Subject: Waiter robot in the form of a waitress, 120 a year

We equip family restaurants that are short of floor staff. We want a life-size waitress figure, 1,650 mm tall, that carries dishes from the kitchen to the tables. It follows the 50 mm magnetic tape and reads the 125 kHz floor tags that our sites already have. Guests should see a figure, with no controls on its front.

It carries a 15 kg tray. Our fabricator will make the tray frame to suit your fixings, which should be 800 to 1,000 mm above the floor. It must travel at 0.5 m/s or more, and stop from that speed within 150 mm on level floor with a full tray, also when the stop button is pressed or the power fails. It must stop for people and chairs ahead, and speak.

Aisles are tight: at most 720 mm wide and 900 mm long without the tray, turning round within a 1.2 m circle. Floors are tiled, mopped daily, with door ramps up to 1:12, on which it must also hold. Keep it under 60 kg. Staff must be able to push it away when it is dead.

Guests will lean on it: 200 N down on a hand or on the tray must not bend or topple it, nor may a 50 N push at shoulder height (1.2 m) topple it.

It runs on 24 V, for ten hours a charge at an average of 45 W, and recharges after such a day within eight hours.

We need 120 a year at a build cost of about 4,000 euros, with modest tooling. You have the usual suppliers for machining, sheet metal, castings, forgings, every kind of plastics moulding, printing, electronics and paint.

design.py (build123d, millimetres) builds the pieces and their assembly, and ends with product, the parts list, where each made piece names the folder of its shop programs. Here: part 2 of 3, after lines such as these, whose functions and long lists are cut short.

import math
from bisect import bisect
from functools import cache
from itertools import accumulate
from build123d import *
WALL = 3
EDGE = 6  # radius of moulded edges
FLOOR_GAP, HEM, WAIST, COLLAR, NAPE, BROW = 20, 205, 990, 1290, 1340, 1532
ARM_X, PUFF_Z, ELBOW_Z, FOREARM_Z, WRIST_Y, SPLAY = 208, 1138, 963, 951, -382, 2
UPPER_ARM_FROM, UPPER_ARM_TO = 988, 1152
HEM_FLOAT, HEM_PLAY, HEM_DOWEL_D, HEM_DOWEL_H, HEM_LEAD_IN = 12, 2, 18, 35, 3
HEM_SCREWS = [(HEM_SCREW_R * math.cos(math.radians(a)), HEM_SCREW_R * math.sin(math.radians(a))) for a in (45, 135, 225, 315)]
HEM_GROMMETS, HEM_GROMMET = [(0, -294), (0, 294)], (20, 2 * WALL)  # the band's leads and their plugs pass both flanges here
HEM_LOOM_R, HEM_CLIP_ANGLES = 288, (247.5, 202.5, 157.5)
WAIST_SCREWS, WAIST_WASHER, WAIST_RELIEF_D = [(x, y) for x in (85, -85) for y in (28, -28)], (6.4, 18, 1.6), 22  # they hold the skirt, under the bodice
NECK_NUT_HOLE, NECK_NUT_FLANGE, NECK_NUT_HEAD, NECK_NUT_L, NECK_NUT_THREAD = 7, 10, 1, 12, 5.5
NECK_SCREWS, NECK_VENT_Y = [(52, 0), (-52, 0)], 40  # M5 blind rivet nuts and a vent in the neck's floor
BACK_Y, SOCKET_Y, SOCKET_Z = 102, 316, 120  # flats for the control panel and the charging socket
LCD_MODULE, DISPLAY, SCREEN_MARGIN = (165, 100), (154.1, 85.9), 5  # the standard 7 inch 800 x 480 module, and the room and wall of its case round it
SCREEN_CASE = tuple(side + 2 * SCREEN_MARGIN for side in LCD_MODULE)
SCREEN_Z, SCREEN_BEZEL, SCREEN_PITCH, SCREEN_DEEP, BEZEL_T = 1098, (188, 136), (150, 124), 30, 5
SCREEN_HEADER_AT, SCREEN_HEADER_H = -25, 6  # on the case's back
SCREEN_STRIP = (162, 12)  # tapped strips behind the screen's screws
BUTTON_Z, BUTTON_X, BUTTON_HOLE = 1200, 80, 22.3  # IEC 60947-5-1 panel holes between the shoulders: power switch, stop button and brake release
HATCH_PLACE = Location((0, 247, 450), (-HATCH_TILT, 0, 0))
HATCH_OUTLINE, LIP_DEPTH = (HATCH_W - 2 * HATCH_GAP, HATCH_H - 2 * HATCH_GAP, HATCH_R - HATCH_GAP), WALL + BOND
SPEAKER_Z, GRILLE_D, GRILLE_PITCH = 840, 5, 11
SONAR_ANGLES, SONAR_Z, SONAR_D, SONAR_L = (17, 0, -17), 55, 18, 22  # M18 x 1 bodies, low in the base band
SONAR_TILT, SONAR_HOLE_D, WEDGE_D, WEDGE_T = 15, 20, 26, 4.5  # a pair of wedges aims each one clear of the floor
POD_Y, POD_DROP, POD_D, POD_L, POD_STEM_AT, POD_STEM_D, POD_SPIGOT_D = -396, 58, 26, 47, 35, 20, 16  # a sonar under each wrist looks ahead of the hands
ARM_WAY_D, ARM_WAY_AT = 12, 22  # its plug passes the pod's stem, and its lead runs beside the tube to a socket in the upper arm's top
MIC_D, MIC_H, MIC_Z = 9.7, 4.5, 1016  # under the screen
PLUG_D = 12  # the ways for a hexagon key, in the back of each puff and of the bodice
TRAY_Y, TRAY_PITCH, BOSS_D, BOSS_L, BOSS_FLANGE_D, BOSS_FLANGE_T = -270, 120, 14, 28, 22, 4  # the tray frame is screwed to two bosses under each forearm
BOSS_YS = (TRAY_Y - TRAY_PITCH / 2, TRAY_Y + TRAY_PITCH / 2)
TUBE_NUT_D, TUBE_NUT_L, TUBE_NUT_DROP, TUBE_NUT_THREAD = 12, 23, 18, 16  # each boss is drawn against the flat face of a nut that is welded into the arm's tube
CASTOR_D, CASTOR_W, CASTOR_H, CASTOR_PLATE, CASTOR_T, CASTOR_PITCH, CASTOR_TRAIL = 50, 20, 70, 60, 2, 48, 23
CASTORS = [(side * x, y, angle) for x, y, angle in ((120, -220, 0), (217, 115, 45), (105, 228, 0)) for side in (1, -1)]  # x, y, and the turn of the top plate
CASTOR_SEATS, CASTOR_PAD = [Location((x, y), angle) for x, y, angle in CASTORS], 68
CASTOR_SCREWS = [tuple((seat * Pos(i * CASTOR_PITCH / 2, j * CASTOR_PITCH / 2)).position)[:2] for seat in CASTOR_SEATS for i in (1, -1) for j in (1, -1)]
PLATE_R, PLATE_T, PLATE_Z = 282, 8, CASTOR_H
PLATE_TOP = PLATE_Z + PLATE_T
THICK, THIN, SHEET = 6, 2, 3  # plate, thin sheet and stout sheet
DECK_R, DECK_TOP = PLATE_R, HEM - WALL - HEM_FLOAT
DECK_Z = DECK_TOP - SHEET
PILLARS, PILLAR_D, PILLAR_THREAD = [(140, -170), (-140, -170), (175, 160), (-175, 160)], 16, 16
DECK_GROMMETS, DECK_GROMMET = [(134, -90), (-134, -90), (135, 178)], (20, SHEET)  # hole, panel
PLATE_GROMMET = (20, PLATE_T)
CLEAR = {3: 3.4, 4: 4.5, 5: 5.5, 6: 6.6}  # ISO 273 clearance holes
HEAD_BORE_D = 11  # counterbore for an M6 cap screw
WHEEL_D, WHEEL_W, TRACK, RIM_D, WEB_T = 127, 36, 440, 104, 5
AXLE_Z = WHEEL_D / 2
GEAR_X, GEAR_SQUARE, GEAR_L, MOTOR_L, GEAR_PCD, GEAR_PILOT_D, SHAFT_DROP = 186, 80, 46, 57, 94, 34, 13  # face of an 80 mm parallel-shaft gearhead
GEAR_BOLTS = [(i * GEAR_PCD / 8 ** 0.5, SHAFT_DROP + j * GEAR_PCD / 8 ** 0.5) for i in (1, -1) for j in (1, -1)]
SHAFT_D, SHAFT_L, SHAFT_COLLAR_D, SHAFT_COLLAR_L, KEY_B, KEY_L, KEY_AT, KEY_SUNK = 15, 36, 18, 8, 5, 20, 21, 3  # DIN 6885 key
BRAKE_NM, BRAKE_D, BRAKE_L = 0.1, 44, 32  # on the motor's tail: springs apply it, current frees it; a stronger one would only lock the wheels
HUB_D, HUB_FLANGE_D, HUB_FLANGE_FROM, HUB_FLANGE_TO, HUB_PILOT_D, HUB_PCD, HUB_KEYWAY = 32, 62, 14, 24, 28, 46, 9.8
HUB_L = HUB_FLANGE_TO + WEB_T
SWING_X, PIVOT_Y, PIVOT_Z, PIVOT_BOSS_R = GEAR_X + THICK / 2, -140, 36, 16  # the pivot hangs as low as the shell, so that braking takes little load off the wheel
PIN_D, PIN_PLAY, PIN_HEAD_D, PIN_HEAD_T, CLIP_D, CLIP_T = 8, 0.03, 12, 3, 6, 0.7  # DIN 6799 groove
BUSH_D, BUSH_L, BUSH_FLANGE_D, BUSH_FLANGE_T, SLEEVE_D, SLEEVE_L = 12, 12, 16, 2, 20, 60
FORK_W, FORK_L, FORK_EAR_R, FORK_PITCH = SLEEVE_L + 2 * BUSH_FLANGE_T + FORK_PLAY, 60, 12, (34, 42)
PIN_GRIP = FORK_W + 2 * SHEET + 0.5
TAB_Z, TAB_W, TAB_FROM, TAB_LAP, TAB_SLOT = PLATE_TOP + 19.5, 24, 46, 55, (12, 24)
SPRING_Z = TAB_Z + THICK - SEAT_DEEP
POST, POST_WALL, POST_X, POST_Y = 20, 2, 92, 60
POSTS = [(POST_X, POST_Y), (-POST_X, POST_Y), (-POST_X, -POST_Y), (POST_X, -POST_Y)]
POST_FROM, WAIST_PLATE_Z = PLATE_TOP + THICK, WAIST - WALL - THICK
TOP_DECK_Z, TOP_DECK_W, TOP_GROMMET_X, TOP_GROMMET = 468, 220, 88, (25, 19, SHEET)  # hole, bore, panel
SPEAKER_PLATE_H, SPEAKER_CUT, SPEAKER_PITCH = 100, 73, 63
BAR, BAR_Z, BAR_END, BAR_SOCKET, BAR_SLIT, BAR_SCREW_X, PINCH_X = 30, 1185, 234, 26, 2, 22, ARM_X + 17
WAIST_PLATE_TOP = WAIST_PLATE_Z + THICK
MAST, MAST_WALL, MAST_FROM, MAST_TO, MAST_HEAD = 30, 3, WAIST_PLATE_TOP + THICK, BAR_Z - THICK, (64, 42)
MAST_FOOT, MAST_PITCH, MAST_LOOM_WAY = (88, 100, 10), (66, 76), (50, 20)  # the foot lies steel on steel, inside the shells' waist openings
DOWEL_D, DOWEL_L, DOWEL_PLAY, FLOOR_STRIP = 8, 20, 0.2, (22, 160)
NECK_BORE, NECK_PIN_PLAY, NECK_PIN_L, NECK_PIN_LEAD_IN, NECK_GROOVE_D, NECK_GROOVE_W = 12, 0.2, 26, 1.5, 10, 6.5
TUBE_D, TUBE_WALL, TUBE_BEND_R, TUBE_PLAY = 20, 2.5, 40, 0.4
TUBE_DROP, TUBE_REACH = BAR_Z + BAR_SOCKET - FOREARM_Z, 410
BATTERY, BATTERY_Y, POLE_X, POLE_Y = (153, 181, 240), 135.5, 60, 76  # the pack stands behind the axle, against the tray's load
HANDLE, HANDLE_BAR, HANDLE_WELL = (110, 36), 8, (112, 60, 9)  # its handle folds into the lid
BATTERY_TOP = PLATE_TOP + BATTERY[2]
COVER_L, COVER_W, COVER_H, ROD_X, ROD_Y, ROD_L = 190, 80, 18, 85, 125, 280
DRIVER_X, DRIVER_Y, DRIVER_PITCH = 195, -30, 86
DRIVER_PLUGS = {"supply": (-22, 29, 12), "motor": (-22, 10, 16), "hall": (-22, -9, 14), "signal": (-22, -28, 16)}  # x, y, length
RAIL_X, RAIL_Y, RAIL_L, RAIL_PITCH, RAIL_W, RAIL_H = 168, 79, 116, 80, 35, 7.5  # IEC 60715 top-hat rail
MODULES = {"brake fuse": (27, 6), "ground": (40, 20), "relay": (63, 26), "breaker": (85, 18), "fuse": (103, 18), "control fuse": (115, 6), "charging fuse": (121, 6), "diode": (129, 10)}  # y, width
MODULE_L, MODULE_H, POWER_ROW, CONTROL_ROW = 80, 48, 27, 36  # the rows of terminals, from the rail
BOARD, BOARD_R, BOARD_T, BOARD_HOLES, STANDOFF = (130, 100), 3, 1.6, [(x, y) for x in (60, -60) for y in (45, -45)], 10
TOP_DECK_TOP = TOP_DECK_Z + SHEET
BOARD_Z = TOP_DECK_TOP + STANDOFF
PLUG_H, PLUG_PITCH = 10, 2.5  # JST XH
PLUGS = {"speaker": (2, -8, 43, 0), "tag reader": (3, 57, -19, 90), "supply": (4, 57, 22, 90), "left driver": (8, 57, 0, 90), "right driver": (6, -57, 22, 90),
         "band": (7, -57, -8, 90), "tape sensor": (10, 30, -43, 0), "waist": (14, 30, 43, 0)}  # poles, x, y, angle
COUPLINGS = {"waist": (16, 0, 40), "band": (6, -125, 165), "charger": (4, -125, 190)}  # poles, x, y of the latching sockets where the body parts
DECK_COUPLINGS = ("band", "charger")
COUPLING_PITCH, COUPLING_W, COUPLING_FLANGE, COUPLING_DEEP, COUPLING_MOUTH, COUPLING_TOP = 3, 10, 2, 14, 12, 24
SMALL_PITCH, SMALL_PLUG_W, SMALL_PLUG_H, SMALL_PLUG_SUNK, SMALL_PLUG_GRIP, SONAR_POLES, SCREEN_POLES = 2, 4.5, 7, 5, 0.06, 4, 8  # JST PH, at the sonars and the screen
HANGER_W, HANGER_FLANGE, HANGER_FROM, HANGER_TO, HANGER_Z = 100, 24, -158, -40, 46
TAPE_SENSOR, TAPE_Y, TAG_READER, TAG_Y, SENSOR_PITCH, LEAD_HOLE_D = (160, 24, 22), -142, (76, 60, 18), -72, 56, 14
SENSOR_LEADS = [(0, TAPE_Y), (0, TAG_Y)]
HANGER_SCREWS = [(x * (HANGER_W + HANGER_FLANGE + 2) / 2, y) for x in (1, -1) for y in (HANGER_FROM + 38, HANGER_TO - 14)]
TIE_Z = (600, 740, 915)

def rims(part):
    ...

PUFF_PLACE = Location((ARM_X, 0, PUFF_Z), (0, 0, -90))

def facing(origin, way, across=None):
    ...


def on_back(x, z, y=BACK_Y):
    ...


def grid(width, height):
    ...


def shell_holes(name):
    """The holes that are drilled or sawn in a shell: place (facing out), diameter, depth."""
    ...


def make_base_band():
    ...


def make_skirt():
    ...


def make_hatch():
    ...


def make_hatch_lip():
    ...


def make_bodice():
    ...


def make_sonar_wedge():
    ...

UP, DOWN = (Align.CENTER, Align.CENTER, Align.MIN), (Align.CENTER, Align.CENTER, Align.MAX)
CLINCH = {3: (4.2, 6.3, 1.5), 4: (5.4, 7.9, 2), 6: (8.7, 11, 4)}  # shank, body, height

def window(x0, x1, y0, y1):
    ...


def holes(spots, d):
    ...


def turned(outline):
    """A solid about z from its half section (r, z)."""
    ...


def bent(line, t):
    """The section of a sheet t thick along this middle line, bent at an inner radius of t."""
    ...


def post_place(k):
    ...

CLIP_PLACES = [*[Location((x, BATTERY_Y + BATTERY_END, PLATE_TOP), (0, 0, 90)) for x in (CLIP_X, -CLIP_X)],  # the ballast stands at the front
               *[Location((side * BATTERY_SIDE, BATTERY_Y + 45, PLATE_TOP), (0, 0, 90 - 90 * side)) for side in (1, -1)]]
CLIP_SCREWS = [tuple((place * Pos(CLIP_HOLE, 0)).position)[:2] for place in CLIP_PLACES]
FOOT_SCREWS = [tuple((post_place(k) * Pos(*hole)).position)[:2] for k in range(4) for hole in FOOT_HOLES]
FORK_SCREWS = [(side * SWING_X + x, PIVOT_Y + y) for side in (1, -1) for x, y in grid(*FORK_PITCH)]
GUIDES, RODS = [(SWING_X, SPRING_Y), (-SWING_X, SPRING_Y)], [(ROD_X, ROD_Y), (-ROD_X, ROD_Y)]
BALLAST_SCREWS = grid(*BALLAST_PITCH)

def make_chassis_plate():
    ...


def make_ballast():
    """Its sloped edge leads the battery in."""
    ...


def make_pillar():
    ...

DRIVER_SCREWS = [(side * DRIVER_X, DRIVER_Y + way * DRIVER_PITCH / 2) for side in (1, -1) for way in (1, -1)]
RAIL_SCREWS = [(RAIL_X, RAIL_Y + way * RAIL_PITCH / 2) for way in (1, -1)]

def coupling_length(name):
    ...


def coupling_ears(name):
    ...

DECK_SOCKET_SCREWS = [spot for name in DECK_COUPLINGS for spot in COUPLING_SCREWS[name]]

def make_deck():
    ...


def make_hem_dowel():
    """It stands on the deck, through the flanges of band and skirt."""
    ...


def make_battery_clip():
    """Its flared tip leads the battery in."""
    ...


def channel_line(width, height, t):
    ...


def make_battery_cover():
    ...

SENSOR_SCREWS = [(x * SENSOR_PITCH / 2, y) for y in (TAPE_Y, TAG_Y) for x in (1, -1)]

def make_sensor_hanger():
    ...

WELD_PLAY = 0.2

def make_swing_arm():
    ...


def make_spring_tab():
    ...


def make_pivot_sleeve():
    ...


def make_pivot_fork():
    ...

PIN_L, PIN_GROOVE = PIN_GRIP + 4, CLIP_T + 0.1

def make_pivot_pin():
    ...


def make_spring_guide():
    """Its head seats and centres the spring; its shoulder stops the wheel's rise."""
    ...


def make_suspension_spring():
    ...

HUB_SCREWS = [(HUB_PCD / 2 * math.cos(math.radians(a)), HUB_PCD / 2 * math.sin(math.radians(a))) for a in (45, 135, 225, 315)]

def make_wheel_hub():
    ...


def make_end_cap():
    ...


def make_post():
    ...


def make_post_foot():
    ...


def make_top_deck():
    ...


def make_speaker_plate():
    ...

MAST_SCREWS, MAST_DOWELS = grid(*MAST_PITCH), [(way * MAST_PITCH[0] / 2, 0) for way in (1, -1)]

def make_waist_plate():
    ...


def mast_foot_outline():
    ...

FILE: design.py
def make_mast_foot():
    with BuildPart() as foot:
        extrude(mast_foot_outline(), amount=THICK)
        with Locations(*MAST_DOWELS):
            Hole((DOWEL_D + DOWEL_PLAY) / 2)
    return foot.part


def floor_strip_outline():
    with BuildSketch() as strip:
        RectangleRounded(*FLOOR_STRIP, 5)
        Circle((DOWEL_D + 1) / 2, mode=Mode.SUBTRACT)
        with GridLocations(0, MAST_PITCH[1], 1, 2):
            Circle(CLEAR[6] / 2, mode=Mode.SUBTRACT)
    return strip.sketch


def make_floor_strip():
    """It bridges the bodice's waist opening over the mast's foot, so that the mast's screws hold the bodice too."""
    with BuildPart() as strip:
        extrude(floor_strip_outline(), amount=SHEET)
    return strip.part


BAR_SCREWS = [(BAR_SCREW_X, 0), (-BAR_SCREW_X, 0)]
SCREEN_STRIP_HOLES = [(x, 0) for x, z in grid(*SCREEN_PITCH) if z > 0]


def strip_outline(size):
    with BuildSketch() as strip:
        RectangleRounded(*size, 5)
    return strip.sketch


def tapped_strip(size, spots, thread=6):
    with BuildPart() as strip:
        extrude(strip_outline(size), amount=THICK)
        with Locations(*spots):
            Hole(thread / 2)
    return strip.part


def make_mast_head():
    return tapped_strip(MAST_HEAD, BAR_SCREWS)


def make_screen_strip():
    """Bonded behind the back panel, so that the screen comes off from outside and opens the way to the buttons and the waist's plug."""
    return tapped_strip(SCREEN_STRIP, SCREEN_STRIP_HOLES, 4)


BAR_BORE, BAR_STOP_D, BAR_SUNK = TUBE_D + 0.1, 15, 6.5


def make_shoulder_bar():
    with BuildPart() as bar:
        Box(2 * BAR_END, BAR, BAR, align=UP)
        with Locations(*[(x, y, BAR) for x, y in BAR_SCREWS]):
            CounterBoreHole(CLEAR[6] / 2, HEAD_BORE_D / 2, BAR_SUNK)
        with Locations(*[(x, y, BAR) for x, y in NECK_SCREWS]):
            CounterSinkHole(NECK_BORE / 2, NECK_BORE / 2 + 0.5, counter_sink_angle=90)  # for the neck's pins
        with Locations(*[facing((x, BAR / 2, BAR / 2), (0, 1, 0)) for x, _ in NECK_SCREWS]):
            Cylinder(3, BAR / 2, align=DOWN, mode=Mode.SUBTRACT)  # M6, for their set screws
        for side in (1, -1):  # a slit clamp at each end takes the arm's tube
            with Locations((side * ARM_X, 0, 0)):
                Cylinder(BAR_BORE / 2, BAR_SOCKET, align=UP, mode=Mode.SUBTRACT)
                Cone(BAR_BORE / 2 + 0.5, BAR_BORE / 2, 0.5, align=UP, mode=Mode.SUBTRACT)
                Hole(BAR_STOP_D / 2)
            with Locations((side * (ARM_X + BAR_END) / 2, 0, 0)):
                Box(BAR_END - ARM_X, BAR_SLIT, BAR, align=UP, mode=Mode.SUBTRACT)
            with Locations(facing((side * PINCH_X, 0, BAR / 2), (0, 1, 0))):
                Cylinder(CLEAR[6] / 2, BAR, align=UP, mode=Mode.SUBTRACT)
                Cylinder(3, BAR, align=DOWN, mode=Mode.SUBTRACT)  # M6
    return bar.part


def make_arm_tube():
    """The stiffener that carries the tray's load; its origin is the elbow's corner."""
    with BuildPart() as tube:
        with BuildLine():
            FilletPolyline((0, 0, TUBE_DROP), (0, 0, 0), (0, -TUBE_REACH, 0), radius=TUBE_BEND_R)
        with BuildSketch(Plane.XY.offset(TUBE_DROP)):
            Circle(TUBE_D / 2)
            Circle(TUBE_D / 2 - TUBE_WALL, mode=Mode.SUBTRACT)
        sweep()
        with Locations(*[(0, y, 0) for y in BOSS_YS]):
            Cylinder((TUBE_NUT_D + WELD_PLAY) / 2, TUBE_D, align=DOWN, mode=Mode.SUBTRACT)  # for the tube nuts
    return tube.part


def make_tube_nut():
    """It goes through the tube's lower wall, stops on the upper one and is welded all round; its origin is the face that takes the tray boss."""
    with BuildPart() as nut:
        Cylinder(TUBE_NUT_D / 2, TUBE_NUT_L, align=UP)
        chamfer(rims(nut), 0.5)
        Hole(2.5)
        Cylinder(3, TUBE_NUT_THREAD, align=UP, mode=Mode.SUBTRACT)  # M6, tapped after welding
    return nut.part


NECK_PIN_D, NECK_GROOVE_AT = NECK_BORE - NECK_PIN_PLAY, BAR / 2 - NECK_NUT_HEAD


def make_neck_pin():
    """It hangs under the neck and drops into the shoulder bar, where a set screw enters its groove."""
    with BuildPart() as pin:
        Cylinder(NECK_PIN_D / 2, NECK_PIN_L, align=DOWN)
        chamfer(rims(pin)[0], NECK_PIN_LEAD_IN)
        with BuildSketch(Plane.XY.offset(-NECK_GROOVE_AT)):
            Circle(NECK_PIN_D)
            Circle(NECK_GROOVE_D / 2, mode=Mode.SUBTRACT)
        extrude(amount=NECK_GROOVE_W / 2, both=True, mode=Mode.SUBTRACT)
        Hole(CLEAR[5] / 2)
    return pin.part


def make_tray_boss():
    with BuildPart() as boss:
        Cylinder(BOSS_FLANGE_D / 2, BOSS_FLANGE_T, align=DOWN)
        Cylinder(BOSS_D / 2, BOSS_L, align=UP)
        chamfer([rims(boss)[0], rims(boss)[-1]], 0.5)
        Hole(CLEAR[6] / 2)
    return boss.part


def make_main_board():
    with BuildPart() as board:
        with BuildSketch():
            RectangleRounded(*BOARD, BOARD_R)
            add(holes(BOARD_HOLES, 3.2), mode=Mode.SUBTRACT)
        extrude(amount=BOARD_T)
    return board.part


# ---- Standard parts

HEADS = {"ISO4762": {4: (7, 4, 3), 5: (8.5, 5, 4), 6: (10, 6, 5)}, "ISO7380": {3: (5.7, 1.65, 2), 4: (7.6, 2.2, 2.5), 5: (9.5, 2.75, 3), 6: (10.5, 3.3, 4)}}  # diameter, height, key


@cache
def make_screw(standard, d, length):
    head, height, key = HEADS[standard][d]
    with BuildPart() as screw:
        with BuildSketch(Plane.XZ):
            with BuildLine():
                Polyline((0, height), (0, -length), (0.4 * d, -length), (d / 2, 0.1 * d - length), (d / 2, 0), (head / 2, 0))
                if standard == "ISO4762":
                    Polyline((head / 2, 0), (head / 2, 0.9 * height), (0.45 * head, height), (0, height))
                else:
                    Line((head / 2, 0), (head / 2, 0.15 * height))
                    RadiusArc((head / 2, 0.15 * height), (0.62 * key, height), -0.6 * head)
                    Line((0.62 * key, height), (0, height))
            make_face()
        revolve(axis=Axis.Z)
        with BuildSketch(Plane.XY.offset(height)):
            RegularPolygon(key / 2, 6, major_radius=False)
        extrude(amount=-0.55 * height, mode=Mode.SUBTRACT)
    return screw.part


@cache
def make_nut(d, flats, height):
    with BuildPart() as nut:
        with BuildSketch():
            RegularPolygon(flats / 2, 6, major_radius=False)
            Circle(d / 2, mode=Mode.SUBTRACT)
        extrude(amount=height)
    return nut.part


@cache
def make_ring(bore, outside, height):
    return turned([(bore / 2, 0), (outside / 2, 0), (outside / 2, height), (bore / 2, height)])


def make_wing_nut():
    with BuildPart() as nut:
        Cone(6, 4.8, 7.8, align=UP)
        with BuildSketch(Plane.XZ):
            Polygon((4, 2.8), (11.5, 7.5), (15, 13.8), (10.2, 15.6), (4, 7.8), align=None)
            mirror(about=Plane.YZ)
        extrude(amount=1.2, both=True)
        Hole(3)
    return nut.part


def make_tie_rod():
    with BuildPart() as rod:
        Cylinder(3, ROD_L, align=DOWN)
        chamfer(rims(rod)[0], 0.6)
    return rod.part


@cache
def make_clinch_nut(d):
    shank, body, height = CLINCH[d]
    return turned([(d / 2, -0.9), (shank / 2, -0.9), (shank / 2, 0), (body / 2, 0), (body / 2, height), (d / 2, height)])


def make_insert():
    return turned([(2, -4), (2.5, -4), (2.5, 0), (2, 0)])


def make_neck_nut():
    """A flat-head rivet nut, drawn before its neck is folded out behind the wall"""
    body, bore, neck, end = NECK_NUT_HOLE / 2 - 0.05, 0.4 * NECK_NUT_HOLE, NECK_NUT_THREAD - NECK_NUT_L, -NECK_NUT_L
    return turned([(bore, NECK_NUT_HEAD), (bore, neck), (2.5, neck), (2.5, end), (body - 0.4, end), (body, 0.4 + end), (body, 0), (NECK_NUT_FLANGE / 2, 0), (NECK_NUT_FLANGE / 2, NECK_NUT_HEAD)])


SET_SCREW_L = 12


def make_set_screw():
    with BuildPart() as screw:
        Cylinder(3, SET_SCREW_L, align=DOWN)
        chamfer(rims(screw)[0], 0.6)
        with BuildSketch():
            RegularPolygon(1.5, 6, major_radius=False)
        extrude(amount=-4.7, mode=Mode.SUBTRACT)
    return screw.part


def make_dowel_pin():
    with BuildPart() as pin:
        Cylinder(DOWEL_D / 2, DOWEL_L, align=UP)
        chamfer(rims(pin), 0.8)
    return pin.part


def make_e_clip():
    with BuildPart() as clip:
        with BuildSketch():
            Circle(6)
            Circle(CLIP_D / 2, mode=Mode.SUBTRACT)
            Rectangle(7, 0.85 * CLIP_D, align=(Align.MIN, Align.CENTER), mode=Mode.SUBTRACT)
        extrude(amount=CLIP_T)
    return clip.part


def make_pivot_bush():
    with BuildPart() as bush:
        Cylinder(BUSH_FLANGE_D / 2, BUSH_FLANGE_T, align=UP)
        Cylinder(BUSH_D / 2, BUSH_L - BUSH_FLANGE_T, align=DOWN)
        Hole(PIN_D / 2)
        chamfer(rims(bush).group_by(Axis.Z)[0] + rims(bush).group_by(Axis.Z)[-1], 0.4)
    return bush.part


def make_key():
    with BuildPart() as key:
        with BuildSketch():
            SlotOverall(KEY_L, KEY_B)
        extrude(amount=KEY_B)
        chamfer(key.edges().group_by(Axis.Z)[0] + key.edges().group_by(Axis.Z)[-1], 0.3)
    return key.part


def make_snap_grommet(hole, panel):
    shank, bore, end = hole / 2 - 0.05, hole / 2 - 1.25, -panel - 5
    with BuildPart() as grommet:
        add(turned([(bore + 0.6, 1.5), (bore, 0.9), (bore, end), (shank - 0.4, end), (shank + 0.45, -panel - 0.6), (shank, -panel - 0.05), (shank, 0), (shank + 2, 0), (shank + 2, 0.8), (shank + 1.3, 1.5)]))
        with PolarLocations(shank, 8):
            Box(4, 1.2, -end, align=DOWN, mode=Mode.SUBTRACT)  # slots between the fingers
    return grommet.part


def make_grommet(hole, bore, panel):
    with BuildPart() as grommet:
        with Locations((0, 0, 1), (0, 0, -panel - 1)):
            Cylinder(hole / 2 + 2.5, 2)
        fillet(grommet.edges(), 0.8)
        Cylinder(hole / 2, panel, align=DOWN)
        Hole(bore / 2)
    return grommet.part


def make_standoff():
    with BuildPart() as standoff:
        with BuildSketch():
            RegularPolygon(2.75, 6, major_radius=False, rotation=30)
        extrude(amount=STANDOFF)
        Cylinder(1.5, 6, align=DOWN)
        with Locations((0, 0, STANDOFF)):
            Cylinder(1.5, 6, align=DOWN, mode=Mode.SUBTRACT)
    return standoff.part


def make_hole_plug():
    shank = PLUG_D / 2 - 0.05
    with BuildPart() as plug:
        add(turned([(0, 1.6), (0, 0), (shank - 1, 0), (shank - 1, -9.5), (shank - 0.5, -9.5), (shank + 0.37, -4), (shank, -3.4), (shank, 0), (7.75, 0), (7.75, 0.6), (4, 1.4)]))
        with Locations((0, 0, -0.8)):
            with PolarLocations(shank, 4):
                Box(6, 1.5, 9, align=DOWN, mode=Mode.SUBTRACT)  # slots between the fingers
    return plug.part


TIE_ROOM, TIE_W, TIE_T = 11, 3.6, 1.2  # the loom lies on the post's inner side


def make_cable_tie():
    with BuildPart() as tie:
        with BuildSketch():
            with Locations((-TIE_ROOM / 2, 0)):
                RectangleRounded(POST + TIE_ROOM + 2 * TIE_T, POST + 2 * TIE_T, 2 * POST_WALL + TIE_T)
                RectangleRounded(POST + TIE_ROOM, POST, 2 * POST_WALL, mode=Mode.SUBTRACT)
        extrude(amount=TIE_W / 2, both=True)
        with Locations((0, POST / 2 + 2.6, 0)):
            Box(6, 4.4, 6)
    return tie.part


CABLE_CLIP_BASE = 2


def make_cable_clip():
    with BuildPart() as clip:
        with BuildSketch():
            RectangleRounded(20, 20, 2)
        extrude(amount=CABLE_CLIP_BASE)
        with Locations((0, 0, CABLE_CLIP_BASE)):
            Box(17, 8, 5.5, align=UP)
            Box(14, 8, 4, align=UP, mode=Mode.SUBTRACT)
    return clip.part


# ---- Bought units

CASTOR_AXLE = (-CASTOR_TRAIL, 0, CASTOR_D / 2 - CASTOR_H)
CASTOR_CROWN, CASTOR_HUB = -10, 25


def make_castor_plate():
    with BuildPart() as plate:
        with BuildSketch():
            RectangleRounded(CASTOR_PLATE, CASTOR_PLATE, 5)
            add(holes(grid(CASTOR_PITCH, CASTOR_PITCH), 6.2), mode=Mode.SUBTRACT)
        extrude(amount=-CASTOR_T)
        add(turned([(0, -CASTOR_T), (0, -14), (3.6, -14), (5.8, -12.2), (4, -12.2), (4, -5.9), (18.4, -5.9), (14.4, -CASTOR_T)]))  # upper ball race and king pin
    return plate.part


def make_castor_fork():
    with BuildPart() as fork:
        extrude(Plane.YZ * Pos(0, CASTOR_CROWN) * Rot(0, 0, 180) * bent(channel_line(CASTOR_HUB + 2 * CASTOR_T, CASTOR_H, CASTOR_T), CASTOR_T), amount=CASTOR_D, both=True)
        with BuildSketch(Plane.XZ):
            Polygon((20, CASTOR_CROWN + 1), (-20, CASTOR_CROWN + 1), (-32, -46), (-26, -54), (-18, -52), (20, CASTOR_CROWN - 8), align=None)
        extrude(amount=CASTOR_D, both=True, mode=Mode.INTERSECT)
        with Locations((0, 0, CASTOR_CROWN)):
            Cone(20, 18.4, 4, align=UP)  # lower ball race
            Cylinder(4.1, 12, mode=Mode.SUBTRACT)
        with Locations(Location(CASTOR_AXLE, (90, 0, 0))):
            Cylinder(3, CASTOR_HUB + 12)
        for side in (1, -1):  # the axle bolt's head and nut
            with BuildSketch(Plane((CASTOR_AXLE[0], side * (CASTOR_HUB / 2 + CASTOR_T), CASTOR_AXLE[2]), (1, 0, 0), (0, side, 0))):
                RegularPolygon(4.8, 6, major_radius=False)
            extrude(amount=3.9)
    return fork.part


def make_castor_wheel():
    axle = Location(CASTOR_AXLE, (90, 0, 0))
    with BuildPart() as wheel:
        with Locations(axle):
            Cylinder(CASTOR_D / 2, CASTOR_W)
        fillet(wheel.edges().filter_by(GeomType.CIRCLE), 0.16 * CASTOR_W)
        with Locations(axle * Pos(0, 0, CASTOR_W / 2), axle * Pos(0, 0, -CASTOR_W / 2)):
            Cylinder(0.38 * CASTOR_D, 0.06 * CASTOR_W, mode=Mode.SUBTRACT)  # the rim lies in from the tread
            Cylinder(0.33 * CASTOR_D, 0.6 * CASTOR_W, mode=Mode.SUBTRACT)
        with Locations(axle):
            Cylinder(7.4, CASTOR_HUB - 0.4)
            Cylinder(3.1, 2 * CASTOR_HUB, mode=Mode.SUBTRACT)
    return wheel.part


MOTOR_D, MOTOR_OUTLET, GEAR_THREAD, SHAFT_INSIDE, SHAFT_THREAD = 76, 18, 12, 22, 14
GEAR_BACK = -GEAR_L - MOTOR_L


def make_gearmotor_case():
    """From its mounting face at the output shaft; +y is up."""
    with BuildPart() as case:
        with BuildSketch():
            with Locations((0, SHAFT_DROP)):
                RectangleRounded(GEAR_SQUARE, GEAR_SQUARE, 5)
        extrude(amount=-GEAR_L - 10)  # gearhead and the motor's flange
        with BuildSketch(Plane.XY.offset(-GEAR_L)):
            with Locations((0, SHAFT_DROP)):
                Rectangle(2 * GEAR_SQUARE, 2 * GEAR_SQUARE)
                RectangleRounded(GEAR_SQUARE - 2, GEAR_SQUARE - 2, 4, mode=Mode.SUBTRACT)
        extrude(amount=-0.8, mode=Mode.SUBTRACT)  # their seam
        with Locations((0, SHAFT_DROP, GEAR_BACK)):
            Cylinder(MOTOR_D / 2, MOTOR_L - 10, align=UP)
        fillet(rims(case)[0], 4)
        with Locations((0, SHAFT_DROP + MOTOR_D / 2, GEAR_BACK + MOTOR_OUTLET)):
            Box(22, 10, 14)  # outlet of the winding and Hall leads
        with Locations((0, SHAFT_DROP, GEAR_BACK)):
            Cylinder(BRAKE_D / 2, BRAKE_L, align=DOWN)  # the brake's cover
        fillet(rims(case)[0], 2)
        Cylinder(GEAR_PILOT_D / 2, 3, align=UP)
        with Locations((0, 0, -SHAFT_INSIDE)):
            Cylinder(SHAFT_COLLAR_D / 2 + 0.05, SHAFT_L, align=UP, mode=Mode.SUBTRACT)
        with Locations(*GEAR_BOLTS):
            Cylinder(3, GEAR_THREAD, align=DOWN, mode=Mode.SUBTRACT)  # M6
    return case.part


KEY_SEAT = Plane((SHAFT_D / 2 - KEY_SUNK, 0, KEY_AT), (0, 0, 1), (1, 0, 0))


def make_gearmotor_shaft():
    collar, r = SHAFT_COLLAR_D / 2, SHAFT_D / 2 - 0.01
    with BuildPart() as shaft:
        add(turned([(0, 0.05 - SHAFT_INSIDE), (collar, 0.05 - SHAFT_INSIDE), (collar, SHAFT_COLLAR_L), (r, SHAFT_COLLAR_L), (r, SHAFT_L - 0.8), (r - 0.8, SHAFT_L),
                    (2.5, SHAFT_L), (2.5, SHAFT_L - SHAFT_THREAD), (0, SHAFT_L - SHAFT_THREAD)]))  # M5 in its end
        with BuildSketch(KEY_SEAT):
            SlotOverall(KEY_L, KEY_B)
        extrude(amount=KEY_B, mode=Mode.SUBTRACT)
    return shaft.part


WEB_FROM = GEAR_X + SHAFT_COLLAR_L + HUB_FLANGE_TO - TRACK / 2  # from the wheel's middle plane


def make_wheel_rim():
    inner, half = RIM_D / 2 - 4, WHEEL_W / 2
    with BuildPart() as rim:
        add(turned([(HUB_PILOT_D / 2, WEB_FROM), (inner - 1, WEB_FROM), (inner, -half), (RIM_D / 2, -half), (RIM_D / 2, half), (inner, half), (inner - 1, WEB_FROM + WEB_T), (HUB_PILOT_D / 2, WEB_FROM + WEB_T)]))
        with Locations(*HUB_SCREWS):
            Hole(CLEAR[5] / 2)
        with PolarLocations(38, 8):
            Hole(5.5)
    return rim.part


def make_tyre():
    with BuildPart() as tyre:
        Cylinder(WHEEL_D / 2, WHEEL_W)
        fillet(rims(tyre), 6)
        Hole(RIM_D / 2)
        with Locations((0, 0, WHEEL_W / 2 - 3), (0, 0, 3 - WHEEL_W / 2)):
            with PolarLocations(WHEEL_D / 2, 18):
                Box(8, 2.5, 10, mode=Mode.SUBTRACT)  # shoulder grooves of the tread
    return tyre.part


POLE_D, POLE_H, POLE_THREAD, LUG_T, LUG_L = 12, 3, 10, 0.8, 22


def make_battery():
    with BuildPart() as battery:
        with BuildSketch():
            RectangleRounded(*BATTERY[:2], 4)
        extrude(amount=BATTERY[2])
        with Locations((0, 0, BATTERY[2] - HANDLE_WELL[2])):
            ahead = (Align.CENTER, Align.MAX, Align.MIN)
            Box(*HANDLE_WELL, align=ahead, mode=Mode.SUBTRACT)
            Box(*HANDLE, HANDLE_BAR, align=ahead)
            Box(HANDLE[0] - 2 * HANDLE_BAR, HANDLE[1] - HANDLE_BAR, HANDLE_BAR, align=ahead, mode=Mode.SUBTRACT)
        with Locations((POLE_X, POLE_Y, BATTERY[2] + POLE_H), (-POLE_X, POLE_Y, BATTERY[2] + POLE_H)):
            Cylinder(POLE_D / 2, POLE_H, align=DOWN)
            Cylinder(2.5, POLE_THREAD, align=DOWN, mode=Mode.SUBTRACT)  # M5
    return battery.part


def make_ring_terminal():
    with BuildPart() as lug:
        with BuildSketch():
            Circle(4.75)
            Rectangle(4, 10, align=(Align.CENTER, Align.MAX))
            Circle(2.65, mode=Mode.SUBTRACT)
        extrude(amount=LUG_T)
        with Locations(Location((0, -9, 2), (90, 0, 0))):
            Cylinder(3, LUG_L - 9, align=UP)  # crimp barrel in its sleeve
    return lug.part


def make_pole_boot():
    """It is stretched over a pole, so that a dropped tool can't short the battery."""
    with BuildPart() as boot:
        Cylinder(POLE_D / 2 + 2, 11.5, align=UP)
        fillet(rims(boot)[-1], 1.5)
        Cylinder(POLE_D / 2 - 0.25, 9.5, align=UP, mode=Mode.SUBTRACT)
        Box(4.4, POLE_D, POLE_H + LUG_T + 0.4, align=(Align.CENTER, Align.MAX, Align.MIN), mode=Mode.SUBTRACT)  # the way out for the lug
    return boot.part


DRIVER_BASE, DRIVER_PLUG_H = 3, 18

def make_motor_driver():
    with BuildPart() as driver:
        with BuildSketch():
            RectangleRounded(60, DRIVER_PITCH + 10, 3)
            add(holes([(0, DRIVER_PITCH / 2), (0, -DRIVER_PITCH / 2)], CLEAR[4]), mode=Mode.SUBTRACT)
        extrude(amount=DRIVER_BASE)
        with Locations((7, 0, DRIVER_BASE)):
            Box(44, 74, 24, align=UP)
        with Locations((7, 0, DRIVER_BASE + 24)):
            with GridLocations(0, 8, 1, 8):
                Box(30, 3, 6, mode=Mode.SUBTRACT)  # cooling slots
        for x, y, length in DRIVER_PLUGS.values():
            with Locations((x, y, DRIVER_BASE)):
                Box(10, length, DRIVER_PLUG_H - DRIVER_BASE, align=UP)
    return driver.part


def make_din_rail():
    line = [(-RAIL_W / 2, RAIL_H - 0.5), *channel_line(27, RAIL_H - 0.5, 1), (RAIL_W / 2, RAIL_H - 0.5)]
    with BuildPart() as rail:
        extrude(Plane.XZ * bent(line, 1), amount=RAIL_L / 2, both=True)
        with GridLocations(0, RAIL_PITCH, 1, 2):
            Hole(CLEAR[4] / 2)
    return rail.part


def rail_module(name, nose):
    """A device on the top-hat rail, with push-in terminals on its shoulders; nose is the size of what stands between them."""
    width = MODULES[name][1] - 0.2
    with BuildPart() as module:
        with BuildSketch(Plane.XZ):
            add(window(-MODULE_L / 2, MODULE_L / 2, 4, MODULE_H))
            add(window(-nose[0] / 2, nose[0] / 2, MODULE_H, MODULE_H + nose[1]))
            add(window(-RAIL_W / 2, RAIL_W / 2, RAIL_H - 1, RAIL_H), mode=Mode.SUBTRACT)
            add(window(1.5 - RAIL_W / 2, RAIL_W / 2 - 1.5, 0, RAIL_H), mode=Mode.SUBTRACT)
        extrude(amount=width / 2, both=True)
    return module.part


def make_ground_block():
    return rail_module("ground", (30, 4))


def make_motor_relay():
    return rail_module("relay", (28, 36))


def make_breaker():
    with BuildPart() as breaker:
        add(rail_module("breaker", (45, 20)))
        with Locations(Location((4, 0, MODULE_H + 21), (0, 30, 0))):
            Box(5, 12, 14)  # its lever
    return breaker.part


def make_fuse_holder():
    return rail_module("fuse", (45, 14))


def make_fuse_terminal():
    return rail_module("control fuse", (40, 12))


def make_diode_terminal():
    return rail_module("diode", (40, 8))


LATCH_AT, LATCH_BARB, LATCH_W, LATCH_T = 8, 0.6, 5, 1.2


def coupling_nose(name, play=0):
    """The plug's section in its socket; one cut corner keys it."""
    with BuildSketch() as nose:
        Rectangle(coupling_length(name) - 3 - play, COUPLING_W - 3 - play)
        chamfer(nose.vertices().group_by(Axis.X)[0].sort_by(Axis.Y)[0], 2)
    return nose.sketch


def make_panel_socket(name):
    length, side = coupling_length(name), COUPLING_W / 2
    with BuildPart() as socket:
        with BuildSketch():
            RectangleRounded(length + 19, COUPLING_W + 2, 2)
            add(holes(coupling_ears(name), CLEAR[3]), mode=Mode.SUBTRACT)
        extrude(amount=COUPLING_FLANGE)
        with Locations((0, 0, COUPLING_MOUTH)):
            Box(length, COUPLING_W, COUPLING_MOUTH + COUPLING_DEEP, align=DOWN)
        extrude(Pos(0, 0, COUPLING_MOUTH) * coupling_nose(name), amount=-8, mode=Mode.SUBTRACT)
        with BuildSketch(Plane.YZ):
            Polygon((side, LATCH_AT), (side + LATCH_BARB, LATCH_AT), (side, LATCH_AT + 2), align=None)  # the barb for the plug's latch
        extrude(amount=LATCH_W / 2, both=True)
    return socket.part


def make_latching_plug(name):
    side, arm, hook = COUPLING_W / 2, COUPLING_W / 2 + LATCH_BARB + 0.2, LATCH_AT - 0.05
    with BuildPart() as plug:
        with Locations((0, 0, COUPLING_MOUTH)):
            Box(coupling_length(name), COUPLING_W, COUPLING_TOP - COUPLING_MOUTH, align=UP)
        extrude(Pos(0, 0, COUPLING_MOUTH) * coupling_nose(name, 0.2), amount=-7.5)
        with BuildSketch(Plane.YZ):
            add(window(side, arm, COUPLING_TOP - 5, COUPLING_TOP - 3))
            add(window(arm, arm + LATCH_T, hook - 2, COUPLING_TOP + 2))
            Polygon((arm, hook), (side + 0.05, hook), (arm, hook - 2), align=None)
        extrude(amount=LATCH_W / 2, both=True)
    return plug.part


def make_board_plug(name):
    """The header and the cable's plug in it are one piece"""
    length = (PLUGS[name][0] + 1) * PLUG_PITCH
    with BuildPart() as plug:
        Box(length, 5.75, 7, align=UP)  # the header
        Box(length - 1.7, 4.1, PLUG_H, align=UP)  # the cable's housing
        with Locations((0, -2.4, 7)):
            with GridLocations(length - 4, 0, 2, 1):
                Box(1, 0.8, 2, align=UP)  # its keys
    return plug.part


def small_plug_outline(poles, grip=0):
    """One cut corner keys it."""
    with BuildSketch() as outline:
        Rectangle((poles + 1) * SMALL_PITCH + grip, SMALL_PLUG_W + grip)
        chamfer(outline.vertices().group_by(Axis.X)[0].sort_by(Axis.Y)[0], 1)
    return outline.sketch


def make_small_plug(poles):
    """From the mouth of its header, which holds it by friction; the lead leaves toward -z."""
    with BuildPart() as plug:
        extrude(Pos(0, 0, SMALL_PLUG_SUNK) * small_plug_outline(poles, SMALL_PLUG_GRIP), amount=-SMALL_PLUG_H)
        chamfer(plug.edges().group_by(Axis.Z)[-1], 0.3)
    return plug.part


ARM_SOCKET_FACE, ARM_SOCKET_TAIL, ARM_PLUG_THREAD, ARM_PLUG_L = 8, 10, 6.5, 32  # IEC 61076-2-104, M8


def make_arm_socket():
    """From its flange's seat inside the wall, with an M10 x 0.75 barrel; insert and contacts are left out"""
    return turned([(0, -ARM_SOCKET_TAIL), (5, -ARM_SOCKET_TAIL), (5, -2), (6.5, -2), (6.5, 0), (5, 0), (5, ARM_SOCKET_FACE - 0.4), (4.6, ARM_SOCKET_FACE), (4, ARM_SOCKET_FACE), (4, 1), (0, 1)])


def make_arm_plug():
    """From the socket's face; its threaded ring is one with it"""
    top = ARM_PLUG_L - ARM_PLUG_THREAD
    return turned([(0, -ARM_PLUG_THREAD), (3.6, -ARM_PLUG_THREAD), (4, 0.4 - ARM_PLUG_THREAD), (4, 0), (5, 0), (5, 5), (4.5, 5), (4.5, top - 8), (3, top), (0, top)])


SENSOR_THREAD = 8


def floor_sensor(size):
    with BuildPart() as sensor:
        with BuildSketch():
            RectangleRounded(*size[:2], 3)
        extrude(amount=-size[2])
        with GridLocations(SENSOR_PITCH, 0, 2, 1):
            Cylinder(2, SENSOR_THREAD, align=DOWN, mode=Mode.SUBTRACT)  # M4
    return sensor.part


def make_tape_sensor():
    return floor_sensor(TAPE_SENSOR)


def make_tag_reader():
    return floor_sensor(TAG_READER)


def make_sonar():
    with BuildPart() as sonar:
        add(turned([(0, -SONAR_L), (SONAR_D / 2 - 1, -SONAR_L), (SONAR_D / 2, 1 - SONAR_L), (SONAR_D / 2, 0), (SONAR_D / 2 + 2, 0), (SONAR_D / 2 + 1, 2), (7.5, 2), (7.5, 1.4), (0, 1.4)]))
        extrude(Pos(0, 0, -SONAR_L) * small_plug_outline(SONAR_POLES), amount=SMALL_PLUG_SUNK, mode=Mode.SUBTRACT)  # its header
    return sonar.part


def make_microphone():
    with BuildPart() as capsule:
        Cylinder(MIC_D / 2, MIC_H, align=DOWN)
        fillet(rims(capsule)[-1], 0.25)
        with Locations((1.27, 0, -MIC_H), (-1.27, 0, -MIC_H)):
            Cylinder(0.25, 4, align=DOWN)
    return capsule.part


SPEAKER_FLANGE, SPEAKER_TAGS = 0.8, (0, -31, -21)


def make_speaker():
    with BuildPart() as speaker:
        with BuildSketch():
            RectangleRounded(78, 78, 11)
            add(holes(grid(SPEAKER_PITCH, SPEAKER_PITCH), 4), mode=Mode.SUBTRACT)
        extrude(amount=SPEAKER_FLANGE)
        add(turned([(0, -34), (24, -34), (25, -31), (25, -20), (28, -20), (35.5, 0), (35.5, 2), (0, 2)]))  # magnet and basket
        add(turned([(0, 3), (0, -13), (9.6, -16), (28, 1), (31, 3), (34, 3)]), mode=Mode.SUBTRACT)  # the cone
        with Locations((0, SPEAKER_TAGS[1] + 4, SPEAKER_TAGS[2] + 0.5)):
            Box(10, 8, 1)
    return speaker.part


SCREEN_HEADER = Pos(0, SCREEN_HEADER_AT, -SCREEN_DEEP - SCREEN_HEADER_H)


def make_touch_screen():
    with BuildPart() as screen:
        with BuildSketch():
            RectangleRounded(*SCREEN_BEZEL, 6)
            add(holes(grid(*SCREEN_PITCH), CLEAR[4]), mode=Mode.SUBTRACT)
        extrude(amount=BEZEL_T)
        with BuildSketch():
            RectangleRounded(*SCREEN_CASE, EDGE)
        extrude(amount=-SCREEN_DEEP)
        with Locations((0, 0, BEZEL_T)):
            Box(*DISPLAY, 2, mode=Mode.SUBTRACT)
        with Locations(SCREEN_HEADER):
            Box((SCREEN_POLES + 3) * SMALL_PITCH, 8, SCREEN_HEADER_H, align=UP)
        extrude(SCREEN_HEADER * small_plug_outline(SCREEN_POLES), amount=SMALL_PLUG_SUNK, mode=Mode.SUBTRACT)
    return screen.part


LEGEND_D, LEGEND_T, STOP_DEEP, STOP_BLOCK_L, STOP_TRAVEL, POWER_DEEP, POWER_TRAVEL = 60, 0.8, 47, 38, 5, 37, 3


def make_stop_body():
    return turned([(0, -13), (11, -13), (11, 0), (14.75, 0), (14.75, 10), (13.75, 11), (9.15, 11), (9.15, 10.2 - STOP_TRAVEL), (0, 10.2 - STOP_TRAVEL)])


def make_stop_head():
    with BuildPart() as head:
        with Locations((0, 0, 20)):
            Cylinder(20, 19, align=UP)
        fillet(rims(head)[-1], 9.5)
        fillet(rims(head)[0], 1.5)
        with Locations((0, 0, 10.2)):
            Cylinder(9, 12, align=UP)
    return head.part


def make_stop_contacts():
    with BuildPart() as contacts:
        with Locations((0, 0, -13)):
            Box(29.5, 29.5, 6, align=DOWN)
            Box(9.7, STOP_BLOCK_L, STOP_DEEP - 13, align=DOWN)
    return contacts.part


def make_switch_body():
    with BuildPart() as body:
        add(turned([(0, -30), (10, -30), (10, -16), (11, -16), (11, 0), (12.5, 0), (12.5, 1.4), (11.7, 2.2), (8.6, 2.2), (8.6, -0.3 - POWER_TRAVEL), (0, -0.3 - POWER_TRAVEL)]))
        with Locations((0, 0, -30)):
            with GridLocations(5.5, 0, 3, 1):
                Box(0.5, 2.8, POWER_DEEP - 30, align=DOWN)
    return body.part


def make_switch_button():
    return turned([(0, -0.3), (8.5, -0.3), (8.5, 2.2), (8.2, 2.5), (0, 2.5)])


SOCKET_DEEP = 12


def make_charging_socket():
    with BuildPart() as socket:
        add(turned([(0, -7.5), (8, -7.5), (8, -2.5), (9.5, -2.5), (9.5, 0), (8, 0), (8, 11.5), (6.6, 11.5), (6.6, 1), (0, 1)]))
        with Locations((0, 6.6, 1)):
            Box(2.2, 1.2, 11, align=UP, mode=Mode.SUBTRACT)  # the slot for the plug's key
        with Locations((0, 0, -SOCKET_DEEP)):
            with PolarLocations(3.8, 3, start_angle=150):
                Cylinder(1, SOCKET_DEEP + 9.5, align=UP)
    return socket.part


def make_socket_cap():
    """It is stretched over the socket's barrel, against mop water."""
    with BuildPart() as cap:
        Cylinder(10, 8.5, align=UP)
        fillet(rims(cap)[-1], 1.5)
        Cylinder(7.75, 6.5, align=UP, mode=Mode.SUBTRACT)
    return cap.part


# ---- Places. Side 1 is the robot's left.

SIDES = {"left": 1, "right": -1}
X, Y, Z = Vector(1, 0, 0), Vector(0, 1, 0), Vector(0, 0, 1)


def above(spots, z):
    return [Pos(x, y, z) for x, y in spots]


def below(spots, z):
    return [facing((x, y, z), -Z, X) for x, y in spots]


def inside_back(x, z):
    return facing((x, BACK_Y - WALL, z), -Y, X)


CASTOR_PLACES = [Location((x, y, PLATE_Z), (0, 0, -90)) for x, y, _ in CASTORS]
GEARHEADS = [facing((side * GEAR_X, 0, AXLE_Z), side * X, side * Y) for side in SIDES.values()]
WHEELS = [place * Pos(0, 0, TRACK / 2 - GEAR_X) for place in GEARHEADS]
HUB_END = SHAFT_COLLAR_L + HUB_L
PIVOTS = [facing((side * SWING_X, PIVOT_Y, PIVOT_Z), -side * X, -Z) for side in SIDES.values()]  # facing inboard
PINS = [place * Pos(0, 0, -FORK_W / 2 - SHEET) for place in PIVOTS]
DRIVERS = [Location((side * DRIVER_X, DRIVER_Y, DECK_TOP), (0, 0, 90 - 90 * side)) for side in SIDES.values()]
POLES = {name: Location((x, BATTERY_Y + POLE_Y, BATTERY_TOP + POLE_H), (0, 0, angle)) for name, x, angle in (("plus", POLE_X, 90), ("minus", -POLE_X, 0))}
PLUG_PLACES = {name: Location((x, y, BOARD_Z + BOARD_T), (0, 0, angle)) for name, (_, x, y, angle) in PLUGS.items()}
COUPLING_PLACES = {name: Pos(x, y, DECK_TOP if name in DECK_COUPLINGS else WAIST_PLATE_TOP) for name, (_, x, y) in COUPLINGS.items()}
CABLE_CLIPS = [Rot(0, 0, angle) * Pos(HEM_LOOM_R, 0, HEM + WALL) for angle in HEM_CLIP_ANGLES]
SPEAKER_PLACE = on_back(0, SPEAKER_Z, POST_Y + POST / 2 + SHEET)
STOP_PLACE, POWER_PLACE, RELEASE_PLACE = on_back(0, BUTTON_Z, BACK_Y + LEGEND_T) * Rot(0, 0, -90), on_back(BUTTON_X, BUTTON_Z), on_back(-BUTTON_X, BUTTON_Z)
SOCKET_PLACE, MIC_PLACE = on_back(0, SOCKET_Z, SOCKET_Y - WALL), on_back(0, MIC_Z)
SCREEN_PLACE = on_back(0, SCREEN_Z)
SCREEN_SCREWS = [(x, SCREEN_Z + z) for x, z in grid(*SCREEN_PITCH)]
PUFFS = {"left puff": PUFF_PLACE, "right puff": Rot(0, 0, 180) * PUFF_PLACE}
ARMS = [Location((side * ARM_X, 0, 0), (0, 0, side * SPLAY)) for side in SIDES.values()]
ARM_SOCKETS = [arm * Pos(0, -ARM_WAY_AT, UPPER_ARM_TO - WALL) for arm in ARMS]
TRAY_Z = FOREARM_Z - TUBE_NUT_DROP - BOSS_L
TRAY_BOSSES = [arm * Pos(0, y, TRAY_Z) for arm in ARMS for y in BOSS_YS]
PODS = [arm * Pos(0, POD_Y, FOREARM_Z - POD_DROP) for arm in ARMS]
WRIST_SONARS = [place * Rot(90, 0, 0) for place in PODS]
SONAR_FLANGE_AT, SONAR_NUT_AT = (WEDGE_T + half / math.cos(math.radians(SONAR_TILT)) for half in (WALL / 2, WALL / 2 + 0.25))  # the inner wedge's rim bears on the hollow wall


def aimed(hole):
    """A low sonar's axis, from the middle of the band's wall."""
    out = Plane(hole).z_dir
    return facing(hole.position - out * WALL / 2, out, Z.cross(out)) * Rot(-SONAR_TILT, 0, 0)


if __name__ == "__main__":
    sonars = [aimed(place) * Pos(0, 0, SONAR_FLANGE_AT) for place, _, _ in shell_holes("base band")[:len(SONAR_ANGLES)]]
    sonar_nuts = [place * Pos(0, 0, -SONAR_FLANGE_AT - SONAR_NUT_AT) for place in sonars]
    hatch_screws = [HATCH_PLACE * place for place, _, _ in shell_holes("hatch")]
    key_holes = [place * shell_holes(name)[0][0] for name, place in PUFFS.items()] + [on_back(x, BAR_Z + BAR / 2) for x, _ in NECK_SCREWS]

    def many(piece, places):
        return [place * piece for place in places]

    def cap_screws(d, length, places):
        return many(make_screw("ISO4762", d, length), places)

    def button_screws(d, length, places):
        return many(make_screw("ISO7380", d, length), places)

    assembly = Compound(children=[
        Pos(0, 0, PLATE_Z) * make_chassis_plate(),  # Chassis plate-1
        *many(make_castor_plate(), [Pos(0, 0, PLATE_Z) * seat for seat in CASTOR_SEATS]),  # Castor plate
        *many(make_castor_fork(), CASTOR_PLACES),  # Castor fork
        *many(make_castor_wheel(), CASTOR_PLACES),  # Castor wheel
        *button_screws(6, 10, below(CASTOR_SCREWS, PLATE_Z - CASTOR_T)),  # Castor screw
        Pos(0, 0, HANGER_Z) * make_sensor_hanger(),  # Sensor hanger-1
        Pos(0, TAPE_Y, HANGER_Z) * make_tape_sensor(),  # Tape sensor-1
        Pos(0, TAG_Y, HANGER_Z) * make_tag_reader(),  # Tag reader-1
        *button_screws(4, 8, above(SENSOR_SCREWS, HANGER_Z + THIN)),  # Sensor screw
        *button_screws(5, 10, below(HANGER_SCREWS, PLATE_Z - THIN)),  # Hanger screw
        *many(make_snap_grommet(*PLATE_GROMMET), above(SENSOR_LEADS, PLATE_TOP)),  # Plate grommet
        *many(make_pillar(), above(PILLARS, PLATE_TOP)),  # Pillar
        *button_screws(6, 20, below(PILLARS, PLATE_Z)),  # Pillar screw
        Pos(0, 0, PLATE_TOP) * make_ballast(),  # Ballast-1
        *button_screws(6, 20, below(BALLAST_SCREWS, PLATE_Z)),  # Ballast screw

        *many(make_pivot_fork(), below([(side * SWING_X, PIVOT_Y) for side in SIDES.values()], PLATE_Z)),  # Pivot fork
        *button_screws(5, 10, below(FORK_SCREWS, PLATE_Z - SHEET)),  # Fork screw
        *many(make_swing_arm(), [facing((side * SWING_X - THICK / 2, PIVOT_Y, PIVOT_Z), X, Y) for side in SIDES.values()]),  # Swing arm
        *many(make_pivot_sleeve(), PIVOTS),  # Pivot sleeve
        *many(make_spring_tab(), above(GUIDES, TAB_Z)),  # Spring tab
        *many(make_pivot_bush(), [place * Rot(turn, 0, 0) * Pos(0, 0, SLEEVE_L / 2) for place in PIVOTS for turn in (0, 180)]),  # Pivot bush
        *many(make_pivot_pin(), PINS),  # Pivot pin
        *many(make_e_clip(), [place * Pos(0, 0, PIN_GRIP + (PIN_GROOVE - CLIP_T) / 2) for place in PINS]),  # Pin clip
        *many(make_suspension_spring(), above(GUIDES, SPRING_Z)),  # Suspension spring
        *many(make_spring_guide(), above(GUIDES, PLATE_TOP)),  # Spring guide
        *button_screws(6, 20, below(GUIDES, PLATE_Z)),  # Guide screw
        *many(make_gearmotor_case(), GEARHEADS),  # Gearmotor case
        *many(make_gearmotor_shaft(), GEARHEADS),  # Gearmotor shaft
        *button_screws(6, 16, [place * Pos(x, y, THICK) for place in GEARHEADS for x, y in GEAR_BOLTS]),  # Gearhead screw
        *many(make_key(), [place * KEY_SEAT.location for place in GEARHEADS]),  # Key
        *many(make_wheel_hub(), [place * Pos(0, 0, SHAFT_COLLAR_L) for place in GEARHEADS]),  # Wheel hub
        *many(make_end_cap(), [place * Pos(0, 0, HUB_END) for place in GEARHEADS]),  # End cap
        *cap_screws(5, 16, [place * Pos(0, 0, HUB_END + SHEET) for place in GEARHEADS]),  # End screw
        *many(make_wheel_rim(), WHEELS),  # Wheel rim
        *many(make_tyre(), WHEELS),  # Tyre
        *cap_screws(5, 16, [place * Pos(x, y, HUB_END) for place in GEARHEADS for x, y in HUB_SCREWS]),  # Wheel screw

        *many(make_post(), above(POSTS, POST_FROM)),  # Post
        *many(make_post_foot(), [post_place(k) for k in range(len(POSTS))]),  # Post foot
        Pos(0, 0, TOP_DECK_Z) * make_top_deck(),  # Top deck-1
        SPEAKER_PLACE * Pos(0, 0, -SHEET) * make_speaker_plate(),  # Speaker plate-1
        Pos(0, 0, WAIST_PLATE_Z) * make_waist_plate(),  # Waist plate-1
        *cap_screws(6, 14, above(FOOT_SCREWS, POST_FROM)),  # Foot screw
        *many(make_grommet(*TOP_GROMMET), above([(side * TOP_GROMMET_X, 0) for side in SIDES.values()], TOP_DECK_TOP)),  # Top grommet
        *many(make_dowel_pin(), above(MAST_DOWELS, WAIST_PLATE_Z)),  # Waist dowel
        COUPLING_PLACES["waist"] * make_panel_socket("waist"),  # Waist socket-1
        COUPLING_PLACES["waist"] * make_latching_plug("waist"),  # Waist plug-1
        *button_screws(3, 8, [place * Pos(x, y, COUPLING_FLANGE) for name, place in COUPLING_PLACES.items() for x, y in coupling_ears(name)]),  # Socket screw
        *many(make_cable_tie(), [Pos(POST_X, POST_Y, z) for z in TIE_Z]),  # Cable tie
        SPEAKER_PLACE * make_speaker(),  # Speaker-1
        *button_screws(3, 4, [SPEAKER_PLACE * Pos(x, y, SPEAKER_FLANGE) for x, y in grid(SPEAKER_PITCH, SPEAKER_PITCH)]),  # Speaker screw
        *many(make_standoff(), above(BOARD_HOLES, TOP_DECK_TOP)),  # Standoff
        Pos(0, 0, BOARD_Z) * make_main_board(),  # Main board-1
        *button_screws(3, 6, above(BOARD_HOLES, BOARD_Z + BOARD_T)),  # Board screw
        PLUG_PLACES["speaker"] * make_board_plug("speaker"),  # Two-pole plug-1
        PLUG_PLACES["tag reader"] * make_board_plug("tag reader"),  # Three-pole plug-1
        PLUG_PLACES["supply"] * make_board_plug("supply"),  # Four-pole plug-1
        PLUG_PLACES["left driver"] * make_board_plug("left driver"),  # Eight-pole plug-1
        PLUG_PLACES["right driver"] * make_board_plug("right driver"),  # Six-pole plug-1
        PLUG_PLACES["band"] * make_board_plug("band"),  # Seven-pole plug-1
        PLUG_PLACES["tape sensor"] * make_board_plug("tape sensor"),  # Ten-pole plug-1
        PLUG_PLACES["waist"] * make_board_plug("waist"),  # Fourteen-pole plug-1

        Pos(0, 0, DECK_Z) * make_deck(),  # Deck-1
        *many(make_clinch_nut(6), below(HEM_SCREWS, DECK_Z)),  # Hem nut
        *many(make_clinch_nut(4), below(DRIVER_SCREWS + RAIL_SCREWS, DECK_Z)),  # Deck nut
        *many(make_clinch_nut(3), below(DECK_SOCKET_SCREWS, DECK_Z)),  # Band socket nut
        COUPLING_PLACES["band"] * make_panel_socket("band"),  # Band socket-1
        COUPLING_PLACES["band"] * make_latching_plug("band"),  # Band plug-1
        COUPLING_PLACES["charger"] * make_panel_socket("charger"),  # Charger socket-1
        COUPLING_PLACES["charger"] * make_latching_plug("charger"),  # Charger plug-1
        *many(make_hem_dowel(), above(HEM_SCREWS, DECK_TOP)),  # Hem dowel
        *cap_screws(6, 45, above(HEM_SCREWS, DECK_TOP + HEM_DOWEL_H)),  # Hem screw
        *many(make_snap_grommet(*DECK_GROMMET), above(DECK_GROMMETS, DECK_TOP)),  # Deck grommet
        *button_screws(6, 16, above(PILLARS, DECK_TOP)),  # Deck screw
        *many(make_motor_driver(), DRIVERS),  # Motor driver
        *button_screws(4, 8, above(DRIVER_SCREWS, DECK_TOP + DRIVER_BASE)),  # Driver screw
        Pos(RAIL_X, RAIL_Y, DECK_TOP) * make_din_rail(),  # DIN rail-1
        *button_screws(4, 6, above(RAIL_SCREWS, DECK_TOP + 1)),  # Rail screw
        Pos(RAIL_X, MODULES["brake fuse"][0], DECK_TOP) * make_fuse_terminal(),  # Brake fuse-1
        Pos(RAIL_X, MODULES["ground"][0], DECK_TOP) * make_ground_block(),  # Return terminal block-1
        Pos(RAIL_X, MODULES["relay"][0], DECK_TOP) * make_motor_relay(),  # Motor relay-1
        Pos(RAIL_X, MODULES["breaker"][0], DECK_TOP) * make_breaker(),  # Circuit breaker-1
        Pos(RAIL_X, MODULES["fuse"][0], DECK_TOP) * make_fuse_holder(),  # Fuse holder-1
        Pos(RAIL_X, MODULES["control fuse"][0], DECK_TOP) * make_fuse_terminal(),  # Control fuse-1
        Pos(RAIL_X, MODULES["charging fuse"][0], DECK_TOP) * make_fuse_terminal(),  # Charging fuse-1
        Pos(RAIL_X, MODULES["diode"][0], DECK_TOP) * make_diode_terminal(),  # Charging diode-1

        *many(make_battery_clip(), CLIP_PLACES),  # Battery clip
        *button_screws(5, 10, above(CLIP_SCREWS, PLATE_TOP + THIN)),  # Clip screw
        Pos(0, BATTERY_Y, PLATE_TOP) * make_battery(),  # Battery-1
        *many(make_tie_rod(), above(RODS, PLATE_Z + ROD_L)),  # Tie rod
        *many(make_nut(6, 10, 5.2), [place * Rot(0, 0, 90) for place in above(RODS, PLATE_TOP)]),  # Rod nut
        Pos(0, ROD_Y, BATTERY_TOP) * make_battery_cover(),  # Battery cover-1
        *many(Rot(0, 0, 90) * make_wing_nut(), above(RODS, BATTERY_TOP + SHEET)),  # Wing nut
        *many(make_ring_terminal(), POLES.values()),  # Ring terminal
        *cap_screws(5, 8, [place * Pos(0, 0, LUG_T) for place in POLES.values()]),  # Pole screw
        *many(make_pole_boot(), [place * Pos(0, 0, -POLE_H) for place in POLES.values()]),  # Pole boot

        Pos() * make_base_band(),  # Base band-1
        *many(make_sonar(), sonars),  # Sonar
        *many(make_sonar_wedge(), [place * Rot(180, 0, 0) for place in sonars] + sonar_nuts),  # Sonar wedge
        *many(make_nut(SONAR_D, 24, 4), [place * Rot(180, 0, 0) for place in sonar_nuts]),  # Sonar nut
        *many(make_small_plug(SONAR_POLES), [place * Pos(0, 0, -SONAR_L) for place in sonars + WRIST_SONARS]),  # Sonar plug
        SOCKET_PLACE * make_charging_socket(),  # Charging socket-1
        on_back(0, SOCKET_Z, SOCKET_Y) * make_nut(16, 18, 2),  # Socket nut-1
        on_back(0, SOCKET_Z, SOCKET_Y + 2) * make_socket_cap(),  # Socket cap-1
        Pos() * make_skirt(),  # Skirt-1
        *many(make_snap_grommet(*HEM_GROMMET), above(HEM_GROMMETS, HEM + WALL)),  # Hem grommet
        *many(make_cable_clip(), CABLE_CLIPS),  # Cable clip
        *many(make_ring(*WAIST_WASHER), above(WAIST_SCREWS, WAIST)),  # Waist washer
        *cap_screws(6, 12, above(WAIST_SCREWS, WAIST + WAIST_WASHER[2])),  # Waist screw
        HATCH_PLACE * make_hatch_lip(),  # Hatch lip-1
        *many(make_insert(), [place * Pos(0, 0, -LIP_DEPTH) for place in hatch_screws]),  # Lip insert
        HATCH_PLACE * make_hatch(),  # Hatch-1
        *button_screws(4, 8, hatch_screws),  # Hatch screw

        Pos() * make_bodice(),  # Bodice-1

        *many(make_floor_strip(), above(MAST_DOWELS, MAST_FROM)),  # Floor strip
        MIC_PLACE * make_microphone(),  # Microphone-1
        SCREEN_PLACE * make_touch_screen(),  # Touch screen-1
        SCREEN_PLACE * SCREEN_HEADER * make_small_plug(SCREEN_POLES),  # Screen plug-1
